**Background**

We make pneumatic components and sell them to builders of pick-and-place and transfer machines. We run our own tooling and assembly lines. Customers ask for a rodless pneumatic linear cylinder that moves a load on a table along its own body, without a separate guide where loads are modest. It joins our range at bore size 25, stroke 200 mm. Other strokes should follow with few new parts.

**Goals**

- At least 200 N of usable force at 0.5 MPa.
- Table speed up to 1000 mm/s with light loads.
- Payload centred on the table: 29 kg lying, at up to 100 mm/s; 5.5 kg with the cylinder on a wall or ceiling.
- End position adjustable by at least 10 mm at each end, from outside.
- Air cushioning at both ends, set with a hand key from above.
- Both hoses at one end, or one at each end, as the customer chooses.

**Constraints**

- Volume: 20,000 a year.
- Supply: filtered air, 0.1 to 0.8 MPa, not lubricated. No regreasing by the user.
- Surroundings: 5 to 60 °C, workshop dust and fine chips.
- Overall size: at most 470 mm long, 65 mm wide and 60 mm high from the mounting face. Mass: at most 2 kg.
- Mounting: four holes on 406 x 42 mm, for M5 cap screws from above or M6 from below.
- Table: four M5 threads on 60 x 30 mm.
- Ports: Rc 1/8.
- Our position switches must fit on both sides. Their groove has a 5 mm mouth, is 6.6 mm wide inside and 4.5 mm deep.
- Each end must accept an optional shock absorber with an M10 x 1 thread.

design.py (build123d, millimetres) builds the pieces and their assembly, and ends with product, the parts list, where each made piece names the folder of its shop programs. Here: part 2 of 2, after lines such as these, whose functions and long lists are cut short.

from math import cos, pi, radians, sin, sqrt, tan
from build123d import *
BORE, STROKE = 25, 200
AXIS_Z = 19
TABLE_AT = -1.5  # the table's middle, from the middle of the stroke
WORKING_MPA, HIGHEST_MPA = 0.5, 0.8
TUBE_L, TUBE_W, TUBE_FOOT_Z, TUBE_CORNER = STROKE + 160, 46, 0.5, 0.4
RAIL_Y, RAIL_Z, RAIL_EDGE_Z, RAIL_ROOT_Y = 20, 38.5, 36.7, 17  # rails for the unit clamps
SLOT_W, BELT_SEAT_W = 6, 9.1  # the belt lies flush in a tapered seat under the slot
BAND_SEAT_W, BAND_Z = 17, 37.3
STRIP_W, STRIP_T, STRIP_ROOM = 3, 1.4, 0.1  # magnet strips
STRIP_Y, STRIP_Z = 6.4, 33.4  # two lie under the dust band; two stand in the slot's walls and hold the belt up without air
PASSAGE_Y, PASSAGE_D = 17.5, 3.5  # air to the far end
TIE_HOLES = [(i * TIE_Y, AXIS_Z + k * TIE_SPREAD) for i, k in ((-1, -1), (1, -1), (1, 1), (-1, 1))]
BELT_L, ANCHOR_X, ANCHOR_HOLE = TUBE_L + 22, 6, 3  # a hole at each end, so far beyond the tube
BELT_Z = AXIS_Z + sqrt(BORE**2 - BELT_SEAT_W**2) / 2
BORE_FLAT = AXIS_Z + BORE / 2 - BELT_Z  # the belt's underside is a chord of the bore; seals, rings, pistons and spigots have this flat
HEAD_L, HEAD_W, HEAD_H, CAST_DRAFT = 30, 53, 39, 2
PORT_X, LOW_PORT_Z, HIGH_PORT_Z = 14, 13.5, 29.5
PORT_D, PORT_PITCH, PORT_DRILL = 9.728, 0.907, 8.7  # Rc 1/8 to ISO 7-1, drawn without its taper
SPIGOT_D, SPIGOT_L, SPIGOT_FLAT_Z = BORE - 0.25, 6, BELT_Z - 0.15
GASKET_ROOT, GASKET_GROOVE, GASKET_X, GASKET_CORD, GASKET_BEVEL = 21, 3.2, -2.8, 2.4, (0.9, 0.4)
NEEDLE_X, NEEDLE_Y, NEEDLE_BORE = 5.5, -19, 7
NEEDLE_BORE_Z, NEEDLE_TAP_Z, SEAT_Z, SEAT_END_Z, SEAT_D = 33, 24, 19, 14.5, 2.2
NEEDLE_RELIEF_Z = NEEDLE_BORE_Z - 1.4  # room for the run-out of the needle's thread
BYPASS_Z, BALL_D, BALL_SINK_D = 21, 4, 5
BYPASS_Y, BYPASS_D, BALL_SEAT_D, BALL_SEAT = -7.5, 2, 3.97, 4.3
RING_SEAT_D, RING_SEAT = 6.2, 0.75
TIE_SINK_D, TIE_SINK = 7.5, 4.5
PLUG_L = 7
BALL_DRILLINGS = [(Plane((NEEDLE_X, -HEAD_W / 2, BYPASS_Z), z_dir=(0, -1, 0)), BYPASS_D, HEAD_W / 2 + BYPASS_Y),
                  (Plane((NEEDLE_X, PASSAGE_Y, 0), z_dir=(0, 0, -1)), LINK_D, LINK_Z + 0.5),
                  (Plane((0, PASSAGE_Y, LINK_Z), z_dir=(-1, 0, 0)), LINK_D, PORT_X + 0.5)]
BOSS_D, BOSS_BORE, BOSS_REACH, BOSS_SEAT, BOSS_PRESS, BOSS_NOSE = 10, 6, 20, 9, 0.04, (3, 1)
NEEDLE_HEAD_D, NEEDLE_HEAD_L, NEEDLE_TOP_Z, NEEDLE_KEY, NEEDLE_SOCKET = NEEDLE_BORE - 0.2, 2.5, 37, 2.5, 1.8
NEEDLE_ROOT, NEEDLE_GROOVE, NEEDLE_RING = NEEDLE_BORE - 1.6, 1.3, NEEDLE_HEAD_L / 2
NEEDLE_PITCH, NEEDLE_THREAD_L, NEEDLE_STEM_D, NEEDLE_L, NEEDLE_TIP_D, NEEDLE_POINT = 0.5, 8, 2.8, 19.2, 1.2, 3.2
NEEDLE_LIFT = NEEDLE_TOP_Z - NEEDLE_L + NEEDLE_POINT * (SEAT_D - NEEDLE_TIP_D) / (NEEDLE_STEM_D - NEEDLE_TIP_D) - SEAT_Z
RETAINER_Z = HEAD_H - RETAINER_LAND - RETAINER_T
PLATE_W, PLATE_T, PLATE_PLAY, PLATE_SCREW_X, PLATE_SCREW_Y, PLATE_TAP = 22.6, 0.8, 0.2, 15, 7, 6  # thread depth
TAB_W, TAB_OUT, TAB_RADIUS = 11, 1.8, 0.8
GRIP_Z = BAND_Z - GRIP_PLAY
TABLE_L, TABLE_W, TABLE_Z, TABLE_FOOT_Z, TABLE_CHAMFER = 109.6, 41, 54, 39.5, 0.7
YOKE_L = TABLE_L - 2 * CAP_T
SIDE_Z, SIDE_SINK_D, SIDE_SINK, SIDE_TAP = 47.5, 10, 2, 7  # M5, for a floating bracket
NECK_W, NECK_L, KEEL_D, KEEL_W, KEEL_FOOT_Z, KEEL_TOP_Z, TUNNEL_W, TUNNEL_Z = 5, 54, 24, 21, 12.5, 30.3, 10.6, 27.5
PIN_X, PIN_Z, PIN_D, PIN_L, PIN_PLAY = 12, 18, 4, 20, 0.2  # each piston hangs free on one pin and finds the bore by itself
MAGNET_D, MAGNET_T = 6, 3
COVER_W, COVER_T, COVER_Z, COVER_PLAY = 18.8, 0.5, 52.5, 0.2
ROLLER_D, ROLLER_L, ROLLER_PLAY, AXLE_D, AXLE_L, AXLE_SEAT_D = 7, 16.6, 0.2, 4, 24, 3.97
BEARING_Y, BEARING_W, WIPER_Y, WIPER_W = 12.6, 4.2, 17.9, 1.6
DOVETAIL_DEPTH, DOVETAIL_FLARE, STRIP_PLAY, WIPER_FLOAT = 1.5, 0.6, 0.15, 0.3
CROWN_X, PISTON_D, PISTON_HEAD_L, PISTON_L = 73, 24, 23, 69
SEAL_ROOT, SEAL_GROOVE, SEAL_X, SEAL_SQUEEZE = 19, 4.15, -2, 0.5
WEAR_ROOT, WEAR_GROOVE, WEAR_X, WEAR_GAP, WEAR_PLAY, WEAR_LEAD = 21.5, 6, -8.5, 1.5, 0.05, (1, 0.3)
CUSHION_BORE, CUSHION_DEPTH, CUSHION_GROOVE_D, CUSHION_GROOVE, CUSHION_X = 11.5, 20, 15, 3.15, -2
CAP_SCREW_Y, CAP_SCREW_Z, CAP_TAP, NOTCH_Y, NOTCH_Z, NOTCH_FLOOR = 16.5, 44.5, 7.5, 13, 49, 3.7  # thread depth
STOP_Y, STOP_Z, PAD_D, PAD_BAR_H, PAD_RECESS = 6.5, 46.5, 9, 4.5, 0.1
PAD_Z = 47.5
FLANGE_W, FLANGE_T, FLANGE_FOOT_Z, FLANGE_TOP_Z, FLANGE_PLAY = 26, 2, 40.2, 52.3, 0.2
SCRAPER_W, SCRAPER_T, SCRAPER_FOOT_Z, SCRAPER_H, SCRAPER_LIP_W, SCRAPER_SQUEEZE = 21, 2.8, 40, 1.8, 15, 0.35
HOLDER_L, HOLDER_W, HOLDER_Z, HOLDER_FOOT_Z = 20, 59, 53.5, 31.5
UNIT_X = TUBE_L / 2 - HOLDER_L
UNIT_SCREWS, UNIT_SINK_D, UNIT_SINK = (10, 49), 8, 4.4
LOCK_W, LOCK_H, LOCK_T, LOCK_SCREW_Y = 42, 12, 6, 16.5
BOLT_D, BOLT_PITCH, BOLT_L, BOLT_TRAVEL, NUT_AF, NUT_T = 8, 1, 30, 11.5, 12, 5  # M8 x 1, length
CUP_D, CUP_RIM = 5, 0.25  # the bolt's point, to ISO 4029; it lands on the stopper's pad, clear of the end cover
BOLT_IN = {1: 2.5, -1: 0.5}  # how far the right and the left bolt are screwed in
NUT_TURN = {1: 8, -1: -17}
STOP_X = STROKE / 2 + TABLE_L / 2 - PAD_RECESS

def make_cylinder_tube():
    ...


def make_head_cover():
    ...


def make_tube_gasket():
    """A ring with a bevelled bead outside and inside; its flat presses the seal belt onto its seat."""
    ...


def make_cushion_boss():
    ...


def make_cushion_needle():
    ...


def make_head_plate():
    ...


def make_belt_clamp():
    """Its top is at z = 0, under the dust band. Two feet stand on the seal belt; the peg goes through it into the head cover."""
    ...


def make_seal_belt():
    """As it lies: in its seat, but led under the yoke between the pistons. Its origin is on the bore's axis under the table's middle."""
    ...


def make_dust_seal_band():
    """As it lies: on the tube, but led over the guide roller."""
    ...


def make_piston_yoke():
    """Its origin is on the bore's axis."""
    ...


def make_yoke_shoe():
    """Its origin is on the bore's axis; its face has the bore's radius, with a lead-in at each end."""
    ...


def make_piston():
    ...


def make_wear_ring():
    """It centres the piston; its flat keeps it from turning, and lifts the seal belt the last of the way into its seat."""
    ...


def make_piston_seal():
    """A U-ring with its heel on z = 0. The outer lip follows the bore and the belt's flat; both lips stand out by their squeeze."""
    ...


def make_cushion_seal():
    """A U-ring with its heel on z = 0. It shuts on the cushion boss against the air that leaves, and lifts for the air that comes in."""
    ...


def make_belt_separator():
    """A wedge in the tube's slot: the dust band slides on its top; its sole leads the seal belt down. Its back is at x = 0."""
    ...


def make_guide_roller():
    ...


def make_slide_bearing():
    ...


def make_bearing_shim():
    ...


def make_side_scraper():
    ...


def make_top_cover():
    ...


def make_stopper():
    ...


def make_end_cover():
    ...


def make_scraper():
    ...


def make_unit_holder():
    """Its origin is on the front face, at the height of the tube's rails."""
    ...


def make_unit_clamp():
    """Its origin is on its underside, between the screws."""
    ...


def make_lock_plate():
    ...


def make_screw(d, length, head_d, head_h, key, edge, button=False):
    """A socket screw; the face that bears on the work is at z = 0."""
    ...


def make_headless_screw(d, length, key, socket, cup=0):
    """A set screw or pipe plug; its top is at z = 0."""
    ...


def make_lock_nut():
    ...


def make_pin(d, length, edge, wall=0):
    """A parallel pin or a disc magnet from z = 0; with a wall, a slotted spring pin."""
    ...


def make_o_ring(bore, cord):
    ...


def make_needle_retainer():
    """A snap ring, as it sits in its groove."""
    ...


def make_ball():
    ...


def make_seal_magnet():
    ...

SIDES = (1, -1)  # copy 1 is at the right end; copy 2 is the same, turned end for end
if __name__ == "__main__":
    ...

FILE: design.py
    turn = {1: Rot(0, 0, 0), -1: Rot(0, 0, 180)}
    table = Pos(TABLE_AT, 0, 0)
    heads = [turn[s] * Pos(TUBE_L / 2, 0, 0) for s in SIDES]
    units = [turn[s] * Pos(UNIT_X, 0, 0) for s in SIDES]
    halves = [table * turn[s] for s in SIDES]
    crowns = [h * Pos(CROWN_X, 0, AXIS_Z) for h in halves]
    caps = [h * Pos(YOKE_L / 2, 0, 0) for h in halves]
    outward, inward, sideways = Location(Plane.YZ), Rot(0, -90, 0), {s: Rot(-90 * s, 0, 0) for s in SIDES}
    plug_y = HEAD_W / 2 - 0.4
    plugged = ((-1, HIGH_PORT_Z), (1, HIGH_PORT_Z), (1, LOW_PORT_Z))  # the lower front ports stay open
    plug_places = [place for s, h in zip(SIDES, heads) for place in (
        *[Pos(s * (TUBE_L / 2 + PORT_X), k * plug_y, z) * sideways[k] for k, z in plugged], h * Pos(HEAD_L - 0.2, 0, AXIS_Z) * outward)]
    unit_places = [Pos(HOLDER_L / 2, 0, HOLDER_Z - UNIT_SINK) * p for p in GridLocations(*UNIT_SCREWS, 2, 2)]

    head_cover, cushion_boss, cushion_needle = make_head_cover(), make_cushion_boss(), make_cushion_needle()
    head_plate, belt_clamp, seal_magnet, ball = make_head_plate(), make_belt_clamp(), make_seal_magnet(), make_ball()
    piston, wear_ring, piston_seal, cushion_seal = make_piston(), make_wear_ring(), make_piston_seal(), make_cushion_seal()
    belt_separator, slide_bearing, side_scraper = make_belt_separator(), make_slide_bearing(), make_side_scraper()
    end_cover, stopper, scraper = make_end_cover(), make_stopper(), make_scraper()
    unit_holder, unit_clamp, lock_plate, lock_nut = make_unit_holder(), make_unit_clamp(), make_lock_plate(), make_lock_nut()
    yoke_shoe, bearing_shim, needle_retainer = make_yoke_shoe(), make_bearing_shim(), make_needle_retainer()
    tube_gasket, small_ring, needle_ring = make_tube_gasket(), make_o_ring(4.2, 1), make_o_ring(5.3, 1)
    head_screw, unit_screw, lock_screw = (make_screw(4, length, 7, 4, 3, 0.3) for length in (35, 16, 12))
    cap_screw, plate_screw = make_screw(3, 10, 5.7, 1.65, 2, 1.4, button=True), make_screw(3, 6, 5.5, 1.3, 1.5, 0.2)
    plug, stop_bolt = make_headless_screw(PORT_D, PLUG_L, 5, 3.5), make_headless_screw(BOLT_D, BOLT_L, 4, 5, cup=CUP_D)
    spring_pin, switch_magnet = make_pin(PIN_D, PIN_L, 0.3, wall=0.8), make_pin(MAGNET_D, MAGNET_T, 0.2)

    assembly = Compound(children=[
        Pos(0, 0, 0) * make_cylinder_tube(),  # Cylinder tube-1
        *[Pos(0, s * STRIP_Y, BAND_Z) * seal_magnet for s in SIDES],  # Seal magnet
        *[Pos(0, s * (SLOT_W / 2 + STRIP_T + STRIP_ROOM), STRIP_Z) * sideways[s] * seal_magnet for s in SIDES],  # Seal magnet
        table * Pos(0, 0, AXIS_Z) * make_seal_belt(),  # Seal belt-1
        table * Pos(0, 0, BAND_Z) * make_dust_seal_band(),  # Dust seal band-1
        *[h * head_cover for h in heads],  # Head cover
        *[h * Pos(HEAD_L - TIE_SINK, y, z) * outward * head_screw for h in heads for y, z in TIE_HOLES],  # Head screw
        *[h * Pos(GASKET_X, 0, AXIS_Z) * outward * tube_gasket for h in heads],  # Tube gasket
        *[h * Pos(RING_SEAT / 2, s * PASSAGE_Y, LOW_PORT_Z) * outward * small_ring for h in heads for s in SIDES],  # Passage O-ring
        *[h * Pos(BOSS_SEAT - SPIGOT_L, 0, AXIS_Z) * inward * cushion_boss for h in heads],  # Cushion boss
        *[h * Pos(NEEDLE_X, NEEDLE_Y, NEEDLE_TOP_Z) * cushion_needle for h in heads],  # Cushion needle
        *[h * Pos(NEEDLE_X, NEEDLE_Y, NEEDLE_TOP_Z - NEEDLE_RING) * needle_ring for h in heads],  # Needle O-ring
        *[h * Pos(NEEDLE_X, NEEDLE_Y, RETAINER_Z) * needle_retainer for h in heads],  # Needle retainer
        *[h * Location(m) * Pos(0, 0, BALL_D / 2 - BALL_SEAT) * ball for h in heads for m, _, _ in BALL_DRILLINGS],  # Steel ball
        *[p * plug for p in plug_places],  # Port plug
        *[h * Pos(ANCHOR_X, 0, GRIP_Z) * belt_clamp for h in heads],  # Belt clamp
        *[h * Pos(0, 0, HEAD_H) * head_plate for h in heads],  # Head plate
        *[h * Pos(PLATE_SCREW_X, s * PLATE_SCREW_Y, HEAD_H) * plate_screw for h in heads for s in SIDES],  # Thin head screw
        table * Pos(0, 0, AXIS_Z) * make_piston_yoke(),  # Piston yoke-1
        *[c * piston for c in crowns],  # Piston
        *[c * Pos(WEAR_X - WEAR_GROOVE / 2, 0, 0) * outward * wear_ring for c in crowns],  # Wear ring
        *[c * Pos(SEAL_X - SEAL_GROOVE, 0, 0) * outward * piston_seal for c in crowns],  # Piston seal
        *[c * Pos(CUSHION_X - CUSHION_GROOVE, 0, 0) * outward * cushion_seal for c in crowns],  # Cushion seal
        *[h * Pos(PIN_X, -PIN_L / 2, PIN_Z) * sideways[1] * spring_pin for h in halves],  # Spring pin
        *[h * Pos(0, 0, AXIS_Z) * yoke_shoe for h in halves],  # Yoke shoe
        *[h * Pos(0, KEEL_W / 2 - MAGNET_T, AXIS_Z) * sideways[1] * switch_magnet for h in halves],  # Switch magnet
        *[h * Pos(NECK_L / 2, 0, BELT_Z) * belt_separator for h in halves],  # Belt separator
        table * Pos(0, 0, SIDE_Z) * sideways[1] * make_guide_roller(),  # Guide roller-1
        table * Pos(0, -AXLE_L / 2, SIDE_Z) * sideways[1] * make_pin(AXLE_D, AXLE_L, 0.3),  # Roller pin-1
        *[h * Pos(0, BEARING_Y, TABLE_FOOT_Z) * slide_bearing for h in halves],  # Slide bearing
        *[h * Pos(0, BEARING_Y, TABLE_FOOT_Z + DOVETAIL_DEPTH) * bearing_shim for h in halves],  # Bearing shim
        *[h * Pos(0, WIPER_Y, TABLE_FOOT_Z) * side_scraper for h in halves],  # Side scraper
        table * Pos(0, 0, COVER_Z) * make_top_cover(),  # Top cover-1
        *[c * Pos(0, 0, PAD_Z) * end_cover for c in caps],  # End cover
        *[c * Pos(0, 0, PAD_Z) * stopper for c in caps],  # Stopper
        *[c * Pos(FLANGE_T, 0, SCRAPER_FOOT_Z) * scraper for c in caps],  # Scraper
        *[c * Pos(NOTCH_FLOOR, s * CAP_SCREW_Y, CAP_SCREW_Z) * outward * cap_screw for c in caps for s in SIDES],  # End cover screw
        *[u * Pos(0, 0, RAIL_Z) * unit_holder for u in units],  # Unit holder
        *[u * Pos(HOLDER_L / 2, s * UNIT_SCREWS[1] / 2, HOLDER_FOOT_Z) * turn[s] * unit_clamp for u in units for s in SIDES],  # Unit clamp
        *[u * p * unit_screw for u in units for p in unit_places],  # Unit screw
        *[u * Pos(HOLDER_L, 0, STOP_Z) * lock_plate for u in units],  # Lock plate
        *[u * Pos(HOLDER_L + LOCK_T, s * LOCK_SCREW_Y, STOP_Z) * outward * lock_screw for u in units for s in SIDES],  # Lock plate screw
        *[turn[s] * Pos(STOP_X - BOLT_IN[s] + BOLT_L, STOP_Y, STOP_Z) * outward * stop_bolt for s in SIDES],  # Adjusting bolt
        *[turn[s] * Pos(UNIT_X - NUT_T, STOP_Y, STOP_Z) * outward * Rot(0, 0, NUT_TURN[s]) * lock_nut for s in SIDES],  # Lock nut
    ])

    ENDS = ((1, 1, "right"), (2, -1, "left"))
    UP, DOWN = [0, 0, 1], [0, 0, -1]

    def copies(name, count, end=1):
        """The names of a piece's copies at one end, where each end has so many."""
        return [f"{name}-{(end - 1) * count + k + 1}" for k in range(count)]

    def put(names, way=None, travel=None):
        return {"put": [names] if isinstance(names, str) else names, **({"from": way, "travel": travel} if way else {})}

    def built_aside(n, s):
        """Piston, head cover and end cover of one end."""
        out, back, near, far = [s, 0, 0], [-s, 0, 0], [0, -s, 0], [0, s, 0]
        balls, plugs = copies("Steel ball", 3, n), copies("Port plug", 4, n)
        return [
            {"group": f"piston {n}", "steps": [
                put(f"Piston-{n}"), put(f"Wear ring-{n}", out, 20), put(f"Piston seal-{n}", out, 12), put(f"Cushion seal-{n}", out, 12)]},
            {"group": f"head {n}", "steps": [
                put(f"Head cover-{n}"), put(balls[0], near, 10), put(balls[1], DOWN, 10), put(balls[2], back, 15),
                put(f"Cushion boss-{n}", back, 15), put(f"Tube gasket-{n}", back, 30), put(copies("Passage O-ring", 2, n), back, 30),
                put(plugs[:1], [0, -1, 0], 12), put(plugs[1:3], [0, 1, 0], 12), put(plugs[3], out, 12)]},
            {"group": f"needle {n}", "steps": [put(f"Cushion needle-{n}"), put(f"Needle O-ring-{n}", UP, 8)]},
            {"group": f"end cover {n}", "steps": [put(f"End cover-{n}"), put(f"Scraper-{n}", back, 12), put(f"Stopper-{n}", back, 12)]}]

    def fit_yoke(n, s):
        return [put([f"Switch magnet-{n}", f"Yoke shoe-{n}"], [0, s, 0], 20), put(f"Belt separator-{n}", [s, 0, 0], 35)]

    def fit_piston(n, s):
        return [put(f"@piston {n}", DOWN, 35), put(f"Spring pin-{n}", [0, -1, 0], 35)]

    def set_table(n, s):
        return [put(f"{strip}-{n}", [1, 0, 0], TUBE_L) for strip in ("Slide bearing", "Bearing shim", "Side scraper")]

    def close_tube(n, s):
        return [put(f"@head {n}", [s, 0, 0], 65), put(copies("Head screw", 4, n), [s, 0, 0], 45),
                put(f"@needle {n}", UP, 40), put(f"Needle retainer-{n}", UP, 20), put(f"Belt clamp-{n}", UP, 30)]

    def close_bands(n, s):
        return [put(f"@end cover {n}", [s, 0, 0], 20), put(copies("End cover screw", 2, n), [s, 0, 0], 20),
                put(f"Head plate-{n}", UP, 30), put(copies("Thin head screw", 2, n), UP, 30)]

    def fit_unit(n, s):
        clamps = copies("Unit clamp", 2, n)
        return [put(clamps[0], [0, s, 0], 20), put(clamps[1], [0, -s, 0], 20), put(f"Unit holder-{n}", UP, 25),
                put(copies("Unit screw", 4, n), UP, 25), put(f"Adjusting bolt-{n}", [s, 0, 0], 65), put(f"Lock nut-{n}", [-s, 0, 0], 15),
                put(f"Lock plate-{n}", [s, 0, 0], 35), put(copies("Lock plate screw", 2, n), [s, 0, 0], 45)]

    def at_both_ends(stage):
        return [step for n, s, _ in ENDS for step in stage(n, s)]

    bore_area = pi * BORE**2 / 4
    area = bore_area - 2 / 3 * BELT_SEAT_W * BORE_FLAT  # the pistons', less the belt's flat
    backed_off = {f"{end} stop": -360 * BOLT_IN[s] / BOLT_PITCH for _, s, end in ENDS}
    # Each nut is run off by as much as its bolt is then backed out, so that it is tight again at full stroke.
    loosened = {f"{end} lock": 360 * BOLT_IN[s] / BOLT_PITCH for _, s, end in ENDS}
    needle_open, needle_shut = (360 * mm / NEEDLE_PITCH for mm in (NEEDLE_TOP_Z - RETAINER_Z, NEEDLE_LIFT))
    set_end = {s: s * (STROKE / 2 - BOLT_IN[s]) - TABLE_AT for s in SIDES}
    paired = ("Piston", "Wear ring", "Piston seal", "Cushion seal", "Switch magnet", "Belt separator", "Spring pin", "Yoke shoe",
              "Slide bearing", "Bearing shim", "Side scraper", "End cover", "Stopper", "Scraper")

    product = {
        "name": "Rodless pneumatic cylinder, bore 25, stroke 200",
        "yearly": 20000,
        "pieces": {
            "Cylinder tube": {"folder": "cylinder_tube", "material": "aluminium 6063-T6", "finish": "anodised aluminium"},
            "Head cover": {"folder": "head_cover", "material": "aluminium A380", "finish": "#6b6c66 paint",
                           "threads": [{"male": False, "d": 4, "pitch": NEEDLE_PITCH, "from": [NEEDLE_X, NEEDLE_Y, NEEDLE_RELIEF_Z],
                                        "to": [NEEDLE_X, NEEDLE_Y, NEEDLE_TAP_Z]}]},
            "Cushion boss": {"folder": "cushion_boss", "material": "aluminium 6061-T6", "finish": "aluminium"},
            "Cushion needle": {"folder": "cushion_needle", "material": "cold-heading steel C10C", "finish": "blackened steel",
                               "threads": [{"male": True, "d": 4, "pitch": NEEDLE_PITCH, "from": [0, 0, -NEEDLE_HEAD_L - NEEDLE_PITCH],
                                            "to": [0, 0, -NEEDLE_HEAD_L - NEEDLE_THREAD_L]}]},
            "Head plate": {"folder": "head_plate", "material": "structural steel S355", "finish": "#6e6e70 paint"},
            "Belt clamp": {"folder": "belt_clamp", "material": "acetal (POM)", "finish": "black plastic"},
            "Seal belt": {"folder": "seal_belt", "material": "stainless spring steel 301", "finish": "stainless steel", "flexible": True},
            "Dust seal band": {"folder": "dust_seal_band", "material": "stainless spring steel 301", "finish": "#8f897e stainless steel", "flexible": True},
            "Piston yoke": {"folder": "piston_yoke", "material": "aluminium 6063-T6", "finish": "anodised aluminium"},
            "Piston": {"folder": "piston", "material": "aluminium A380", "finish": "dark grey PTFE"},
            "Wear ring": {"folder": "wear_ring", "material": "acetal (POM)", "finish": "white plastic", "flexible": True},
            "Piston seal": {"folder": "piston_seal", "material": "rubber NBR", "finish": "black rubber"},
            "Cushion seal": {"folder": "cushion_seal", "material": "rubber NBR", "finish": "black rubber"},
            "Tube gasket": {"folder": "tube_gasket", "material": "rubber NBR", "finish": "black rubber"},
            "Belt separator": {"folder": "belt_separator", "material": "acetal (POM)", "finish": "white plastic"},
            "Guide roller": {"folder": "guide_roller", "material": "acetal (POM)", "finish": "white plastic"},
            "Slide bearing": {"folder": "slide_bearing", "material": "acetal (POM)", "finish": "dark grey plastic"},
            "Bearing shim": {"folder": "bearing_shim", "material": "stainless steel 304", "finish": "stainless steel"},
            "Yoke shoe": {"folder": "yoke_shoe", "material": "acetal (POM)", "finish": "white plastic"},
            "Side scraper": {"folder": "side_scraper", "material": "acetal (POM)", "finish": "dark grey plastic"},
            "Top cover": {"folder": "top_cover", "material": "stainless steel 304", "finish": "#b5ae9f stainless steel"},
            "End cover": {"folder": "end_cover", "material": "PBT-GF30", "finish": "#98937c plastic"},
            "Stopper": {"folder": "stopper", "material": "alloy steel 42CrMo4", "finish": "nickel"},
            "Scraper": {"folder": "scraper", "material": "rubber NBR", "finish": "black rubber"},
            "Unit holder": {"folder": "unit_holder", "material": "aluminium 6061-T6", "finish": "anodised aluminium"},
            "Unit clamp": {"folder": "unit_clamp", "material": "aluminium 6061-T6", "finish": "anodised aluminium"},
            "Lock plate": {"folder": "lock_plate", "material": "aluminium 6061-T6", "finish": "anodised aluminium"},
            # The strip is ferrite powder bound in rubber
            "Seal magnet": {"bought": "rubber magnet strip 3 x 1.4", "material": "rubber NBR", "finish": "black rubber", "grams": 5.5},
            "Switch magnet": {"bought": "MAGNET 6x3"},
            "Passage O-ring": {"bought": "ORING 4.2x1", "material": "rubber NBR"},
            "Needle O-ring": {"bought": "ORING 5.3x1", "material": "rubber NBR"},
            "Needle retainer": {"bought": "internal retaining ring 7 x 0.6", "material": "spring steel", "finish": "blackened steel",
                                "flexible": True},
            "Steel ball": {"bought": "BALL 4"},
            "Roller pin": {"bought": "ISO2338 4x24"},
            "Spring pin": {"bought": "slotted spring pin ISO 8752 4 x 20", "material": "spring steel", "finish": "blackened steel"},
            # These five screws come with a locking patch on the thread; M4 is tightened to 1.5 N m, M3 to 0.3 N m.
            "Head screw": {"bought": "ISO4762 M4x35", "finish": "nickel"},
            "Unit screw": {"bought": "ISO4762 M4x16", "finish": "nickel"},
            "Lock plate screw": {"bought": "ISO4762 M4x12", "finish": "nickel"},
            "End cover screw": {"bought": "ISO7380 M3x10", "finish": "blackened steel"},
            "Thin head screw": {"bought": "thin head socket screw M3 x 6", "material": "alloy steel 42CrMo4", "finish": "nickel",
                                "threads": [{"male": True, "d": 3, "pitch": 0.5, "from": [0, 0, 0], "to": [0, 0, -6]}]},
            # Tightened to 4 N m.
            "Port plug": {"bought": "hexagon socket taper plug R 1/8 x 7 with sealant", "material": "steel C45", "finish": "nickel",
                          "threads": [{"male": True, "d": PORT_D, "pitch": PORT_PITCH, "from": [0, 0, 0], "to": [0, 0, -PLUG_L]}]},
            "Adjusting bolt": {"bought": "cup point socket set screw M8 x 1 x 30", "material": "alloy steel 42CrMo4", "finish": "nickel",
                               "threads": [{"male": True, "d": BOLT_D, "pitch": BOLT_PITCH, "from": [0, 0, 0], "to": [0, 0, -BOLT_L]}]},
            "Lock nut": {"bought": "small hexagon nut JIS B 1181 class 3, M8 x 1", "material": "steel C45", "finish": "nickel",
                         "threads": [{"male": False, "d": BOLT_D, "pitch": BOLT_PITCH, "from": [0, 0, 0], "to": [0, 0, NUT_T]}]},
        },
        "bodies": {
            "frame": [],
            "table": ["Piston yoke-1", "Roller pin-1", "Top cover-1", *copies("End cover screw", 4), *[c for p in paired for c in copies(p, 2)]],
            "roller": ["Guide roller-1"],
            **{f"{end} bolt": [f"Adjusting bolt-{n}"] for n, _, end in ENDS},
            **{f"{end} nut": [f"Lock nut-{n}"] for n, _, end in ENDS},
            **{f"{end} needle": [f"Cushion needle-{n}", f"Needle O-ring-{n}"] for n, _, end in ENDS},
        },
        "joins": [
            ["Roller pin-1", "Piston yoke-1", "press"],
            *[join for n, _, _ in ENDS for join in (
                *[[f"Seal magnet-{k}", "Cylinder tube-1", "glue"] for k in (n, n + 2)],
                ["Dust seal band-1", f"Seal magnet-{n}", "magnet"],
                [f"Cushion boss-{n}", f"Head cover-{n}", "press"],
                *[[b, f"Head cover-{n}", "press"] for b in copies("Steel ball", 3, n)],
                [f"Spring pin-{n}", "Piston yoke-1", "press"],
                [f"Yoke shoe-{n}", "Piston yoke-1", "press"],
                [f"Belt separator-{n}", "Piston yoke-1", "press"],
                [f"Switch magnet-{n}", "Piston yoke-1", "glue"])],
        ],
        "joints": [
            {"name": "stroke", "type": "slide", "on": "frame", "moves": "table", "at": [TABLE_AT, 0, AXIS_Z], "axis": [1, 0, 0],
             "range": [-STROKE / 2 - TABLE_AT, STROKE / 2 - TABLE_AT], "after": loosened | backed_off},
            {"name": "roller", "type": "hinge", "on": "table", "moves": "roller", "at": [TABLE_AT, 0, SIDE_Z], "axis": [0, 1, 0]},
            # The range is the rated adjustment; nothing stops a bolt beyond it
            *[{"name": f"{end} stop", "type": "screw", "on": "frame", "moves": f"{end} bolt", "at": [s * UNIT_X, s * STOP_Y, STOP_Z],
               "axis": [-s, 0, 0], "pitch": BOLT_PITCH, "range": [backed_off[f"{end} stop"], 360 * (BOLT_TRAVEL - BOLT_IN[s]) / BOLT_PITCH],
               "after": {f"{end} lock": loosened[f"{end} lock"]}, "holds_by": [f"Lock nut-{n}", f"Unit holder-{n}"]} for n, s, end in ENDS],
            # A nut runs along its whole bolt and is tightened on the holder at any setting; this is its run from the setting drawn
            *[{"name": f"{end} lock", "type": "screw", "on": f"{end} bolt", "moves": f"{end} nut", "at": [s * UNIT_X, s * STOP_Y, STOP_Z],
               "axis": [-s, 0, 0], "pitch": BOLT_PITCH, "range": [0, loosened[f"{end} lock"]]} for _, s, end in ENDS],
            *[{"name": f"{end} cushion", "type": "screw", "on": "frame", "moves": f"{end} needle",
               "at": [s * (TUBE_L / 2 + NEEDLE_X), s * NEEDLE_Y, NEEDLE_TOP_Z], "axis": DOWN, "pitch": NEEDLE_PITCH,
               "range": [needle_open, needle_shut], "holds_by": [f"Needle O-ring-{n}", f"Head cover-{n}"]} for n, s, end in ENDS],
        ],
        "stops": [
            *[{"joint": "stroke", "at": s * STROKE / 2 - TABLE_AT, "between": [f"Stopper-{n}", f"Adjusting bolt-{n}"]} for n, s, _ in ENDS],
            *[{"joint": f"{end} lock", "at": 0, "between": [f"Lock nut-{n}", f"Unit holder-{n}"]} for n, _, end in ENDS],
            *[{"joint": f"{end} cushion", "at": at, "between": [f"Cushion needle-{n}", f"{other}-{n}"]}
              for n, _, end in ENDS for at, other in ((needle_open, "Needle retainer"), (needle_shut, "Head cover"))],
        ],
        "couples": [{"follows": "roller", "drive": "stroke", "between": ["Guide roller-1", "Dust seal band-1"], "friction": True}],
        # Both strips stand still, and their bends travel with the table. Yoke, cushion seals, roller pin, stoppers and
        # end covers never touch them, and only pass where the bends are drawn
        "bends": [
            *[["Seal belt-1", c] for c in ("Piston yoke-1", *[c for p in ("Belt separator", "Piston", "Wear ring", "Piston seal", "Cushion seal")
                                                              for c in copies(p, 2)])],
            *[["Dust seal band-1", c] for c in ("Piston yoke-1", "Guide roller-1", "Roller pin-1",
                                                *[c for p in ("Belt separator", "Scraper", "Stopper", "End cover") for c in copies(p, 2)])],
        ],
        # Supply: air at 0.1 to 0.8 MPa on the two open Rc 1/8 ports; the cylinder has no electric parts.
        "drives": [{"joint": "stroke", "by": ["Cylinder tube-1", "Piston-1"], "rated": round(area * WORKING_MPA), "peak": round(area * HIGHEST_MPA),
                    "speed": 1000, "brake": False}],
        "tools": [{"on": "Piston yoke-1", "at": [TABLE_AT, 0, TABLE_Z], "payload_kg": 29}],
        "order": [
            *at_both_ends(built_aside),
            {"group": "carriage", "steps": [
                put("Piston yoke-1"), put("Guide roller-1", UP, 20), put("Roller pin-1", [0, -1, 0], 40), *at_both_ends(fit_yoke),
                put("Seal belt-1", DOWN, 30), *at_both_ends(fit_piston)]},
            # Bore, belt, band, seals, ramps, shoes and bearings are greased for life (lithium soap, NLGI 2). One hand draws the belt along
            # its seat by a hook in its leading hole while the other feeds the carriage; the flats of rings, seals and gaskets face the belt.
            put("Cylinder tube-1"), put(copies("Seal magnet", 2), UP, 10), put(copies("Seal magnet", 2, 2), [1, 0, 0], TUBE_L),
            put("@carriage", [1, 0, 0], BELT_L),
            *at_both_ends(set_table),
            *at_both_ends(close_tube),
            put("Dust seal band-1", UP, 30), put("Top cover-1", UP, 10),
            *at_both_ends(close_bands),
            *at_both_ends(fit_unit),
        ],
        "show": [{"move": {"stroke": set_end[1]}, "seconds": 1.5}, {"move": {"stroke": set_end[-1]}, "seconds": 2},
                 {"move": {"stroke": 0}, "seconds": 1.5}],
        "carries": [{"on": ["Piston yoke-1"], "newtons": 285}],
        "stands": False,
        "mounted": copies("Head cover", 2),
        "spec": {
            "size": [TUBE_L + 2 * (HEAD_L + TAB_OUT), HOLDER_W, TABLE_Z],
            "grams": 1700,  # estimate: 1140 basic, 110 for each 50 of stroke, 60 for each adjusting unit
            # The ports are Rc 1/8, which has the gauge sizes of G1/8 and a taper
            "mates": [["Head cover-1", "G1/8"], ["Head cover-2", "G1/8"], ["Piston yoke-1", "M5"]],
            # The thrust less the friction of seals and strips.
            "work": [{"drive": "stroke", "by": "fluid", "out": "stroke", "travel": STROKE, "newtons": 200, "rated": round(area * WORKING_MPA)}],
            # Highest pressure, its thrust on table and stop bolts, and the rated 5.5 kg on a wall or a ceiling.
            "loads": [{"in": "Cylinder tube-1", "bar": 10 * HIGHEST_MPA}, {"joint": "stroke", "newtons": round(bore_area * HIGHEST_MPA)},
                      *[{"on": f"Adjusting bolt-{n}", "newtons": round(bore_area * HIGHEST_MPA), "way": [s, 0, 0]} for n, s, _ in ENDS],
                      *[{"on": "Piston yoke-1", "newtons": 54, "way": way} for way in ([0, 1, 0], UP)]],
            "flows": [{"of": "air", "bar": 10 * HIGHEST_MPA, "in": [s * (TUBE_L / 2 + PORT_X), 2 - HEAD_W / 2, LOW_PORT_Z],
                       "out": [s * STROKE / 2, 0, AXIS_Z], "bore": 4} for s in SIDES],
        },
    }
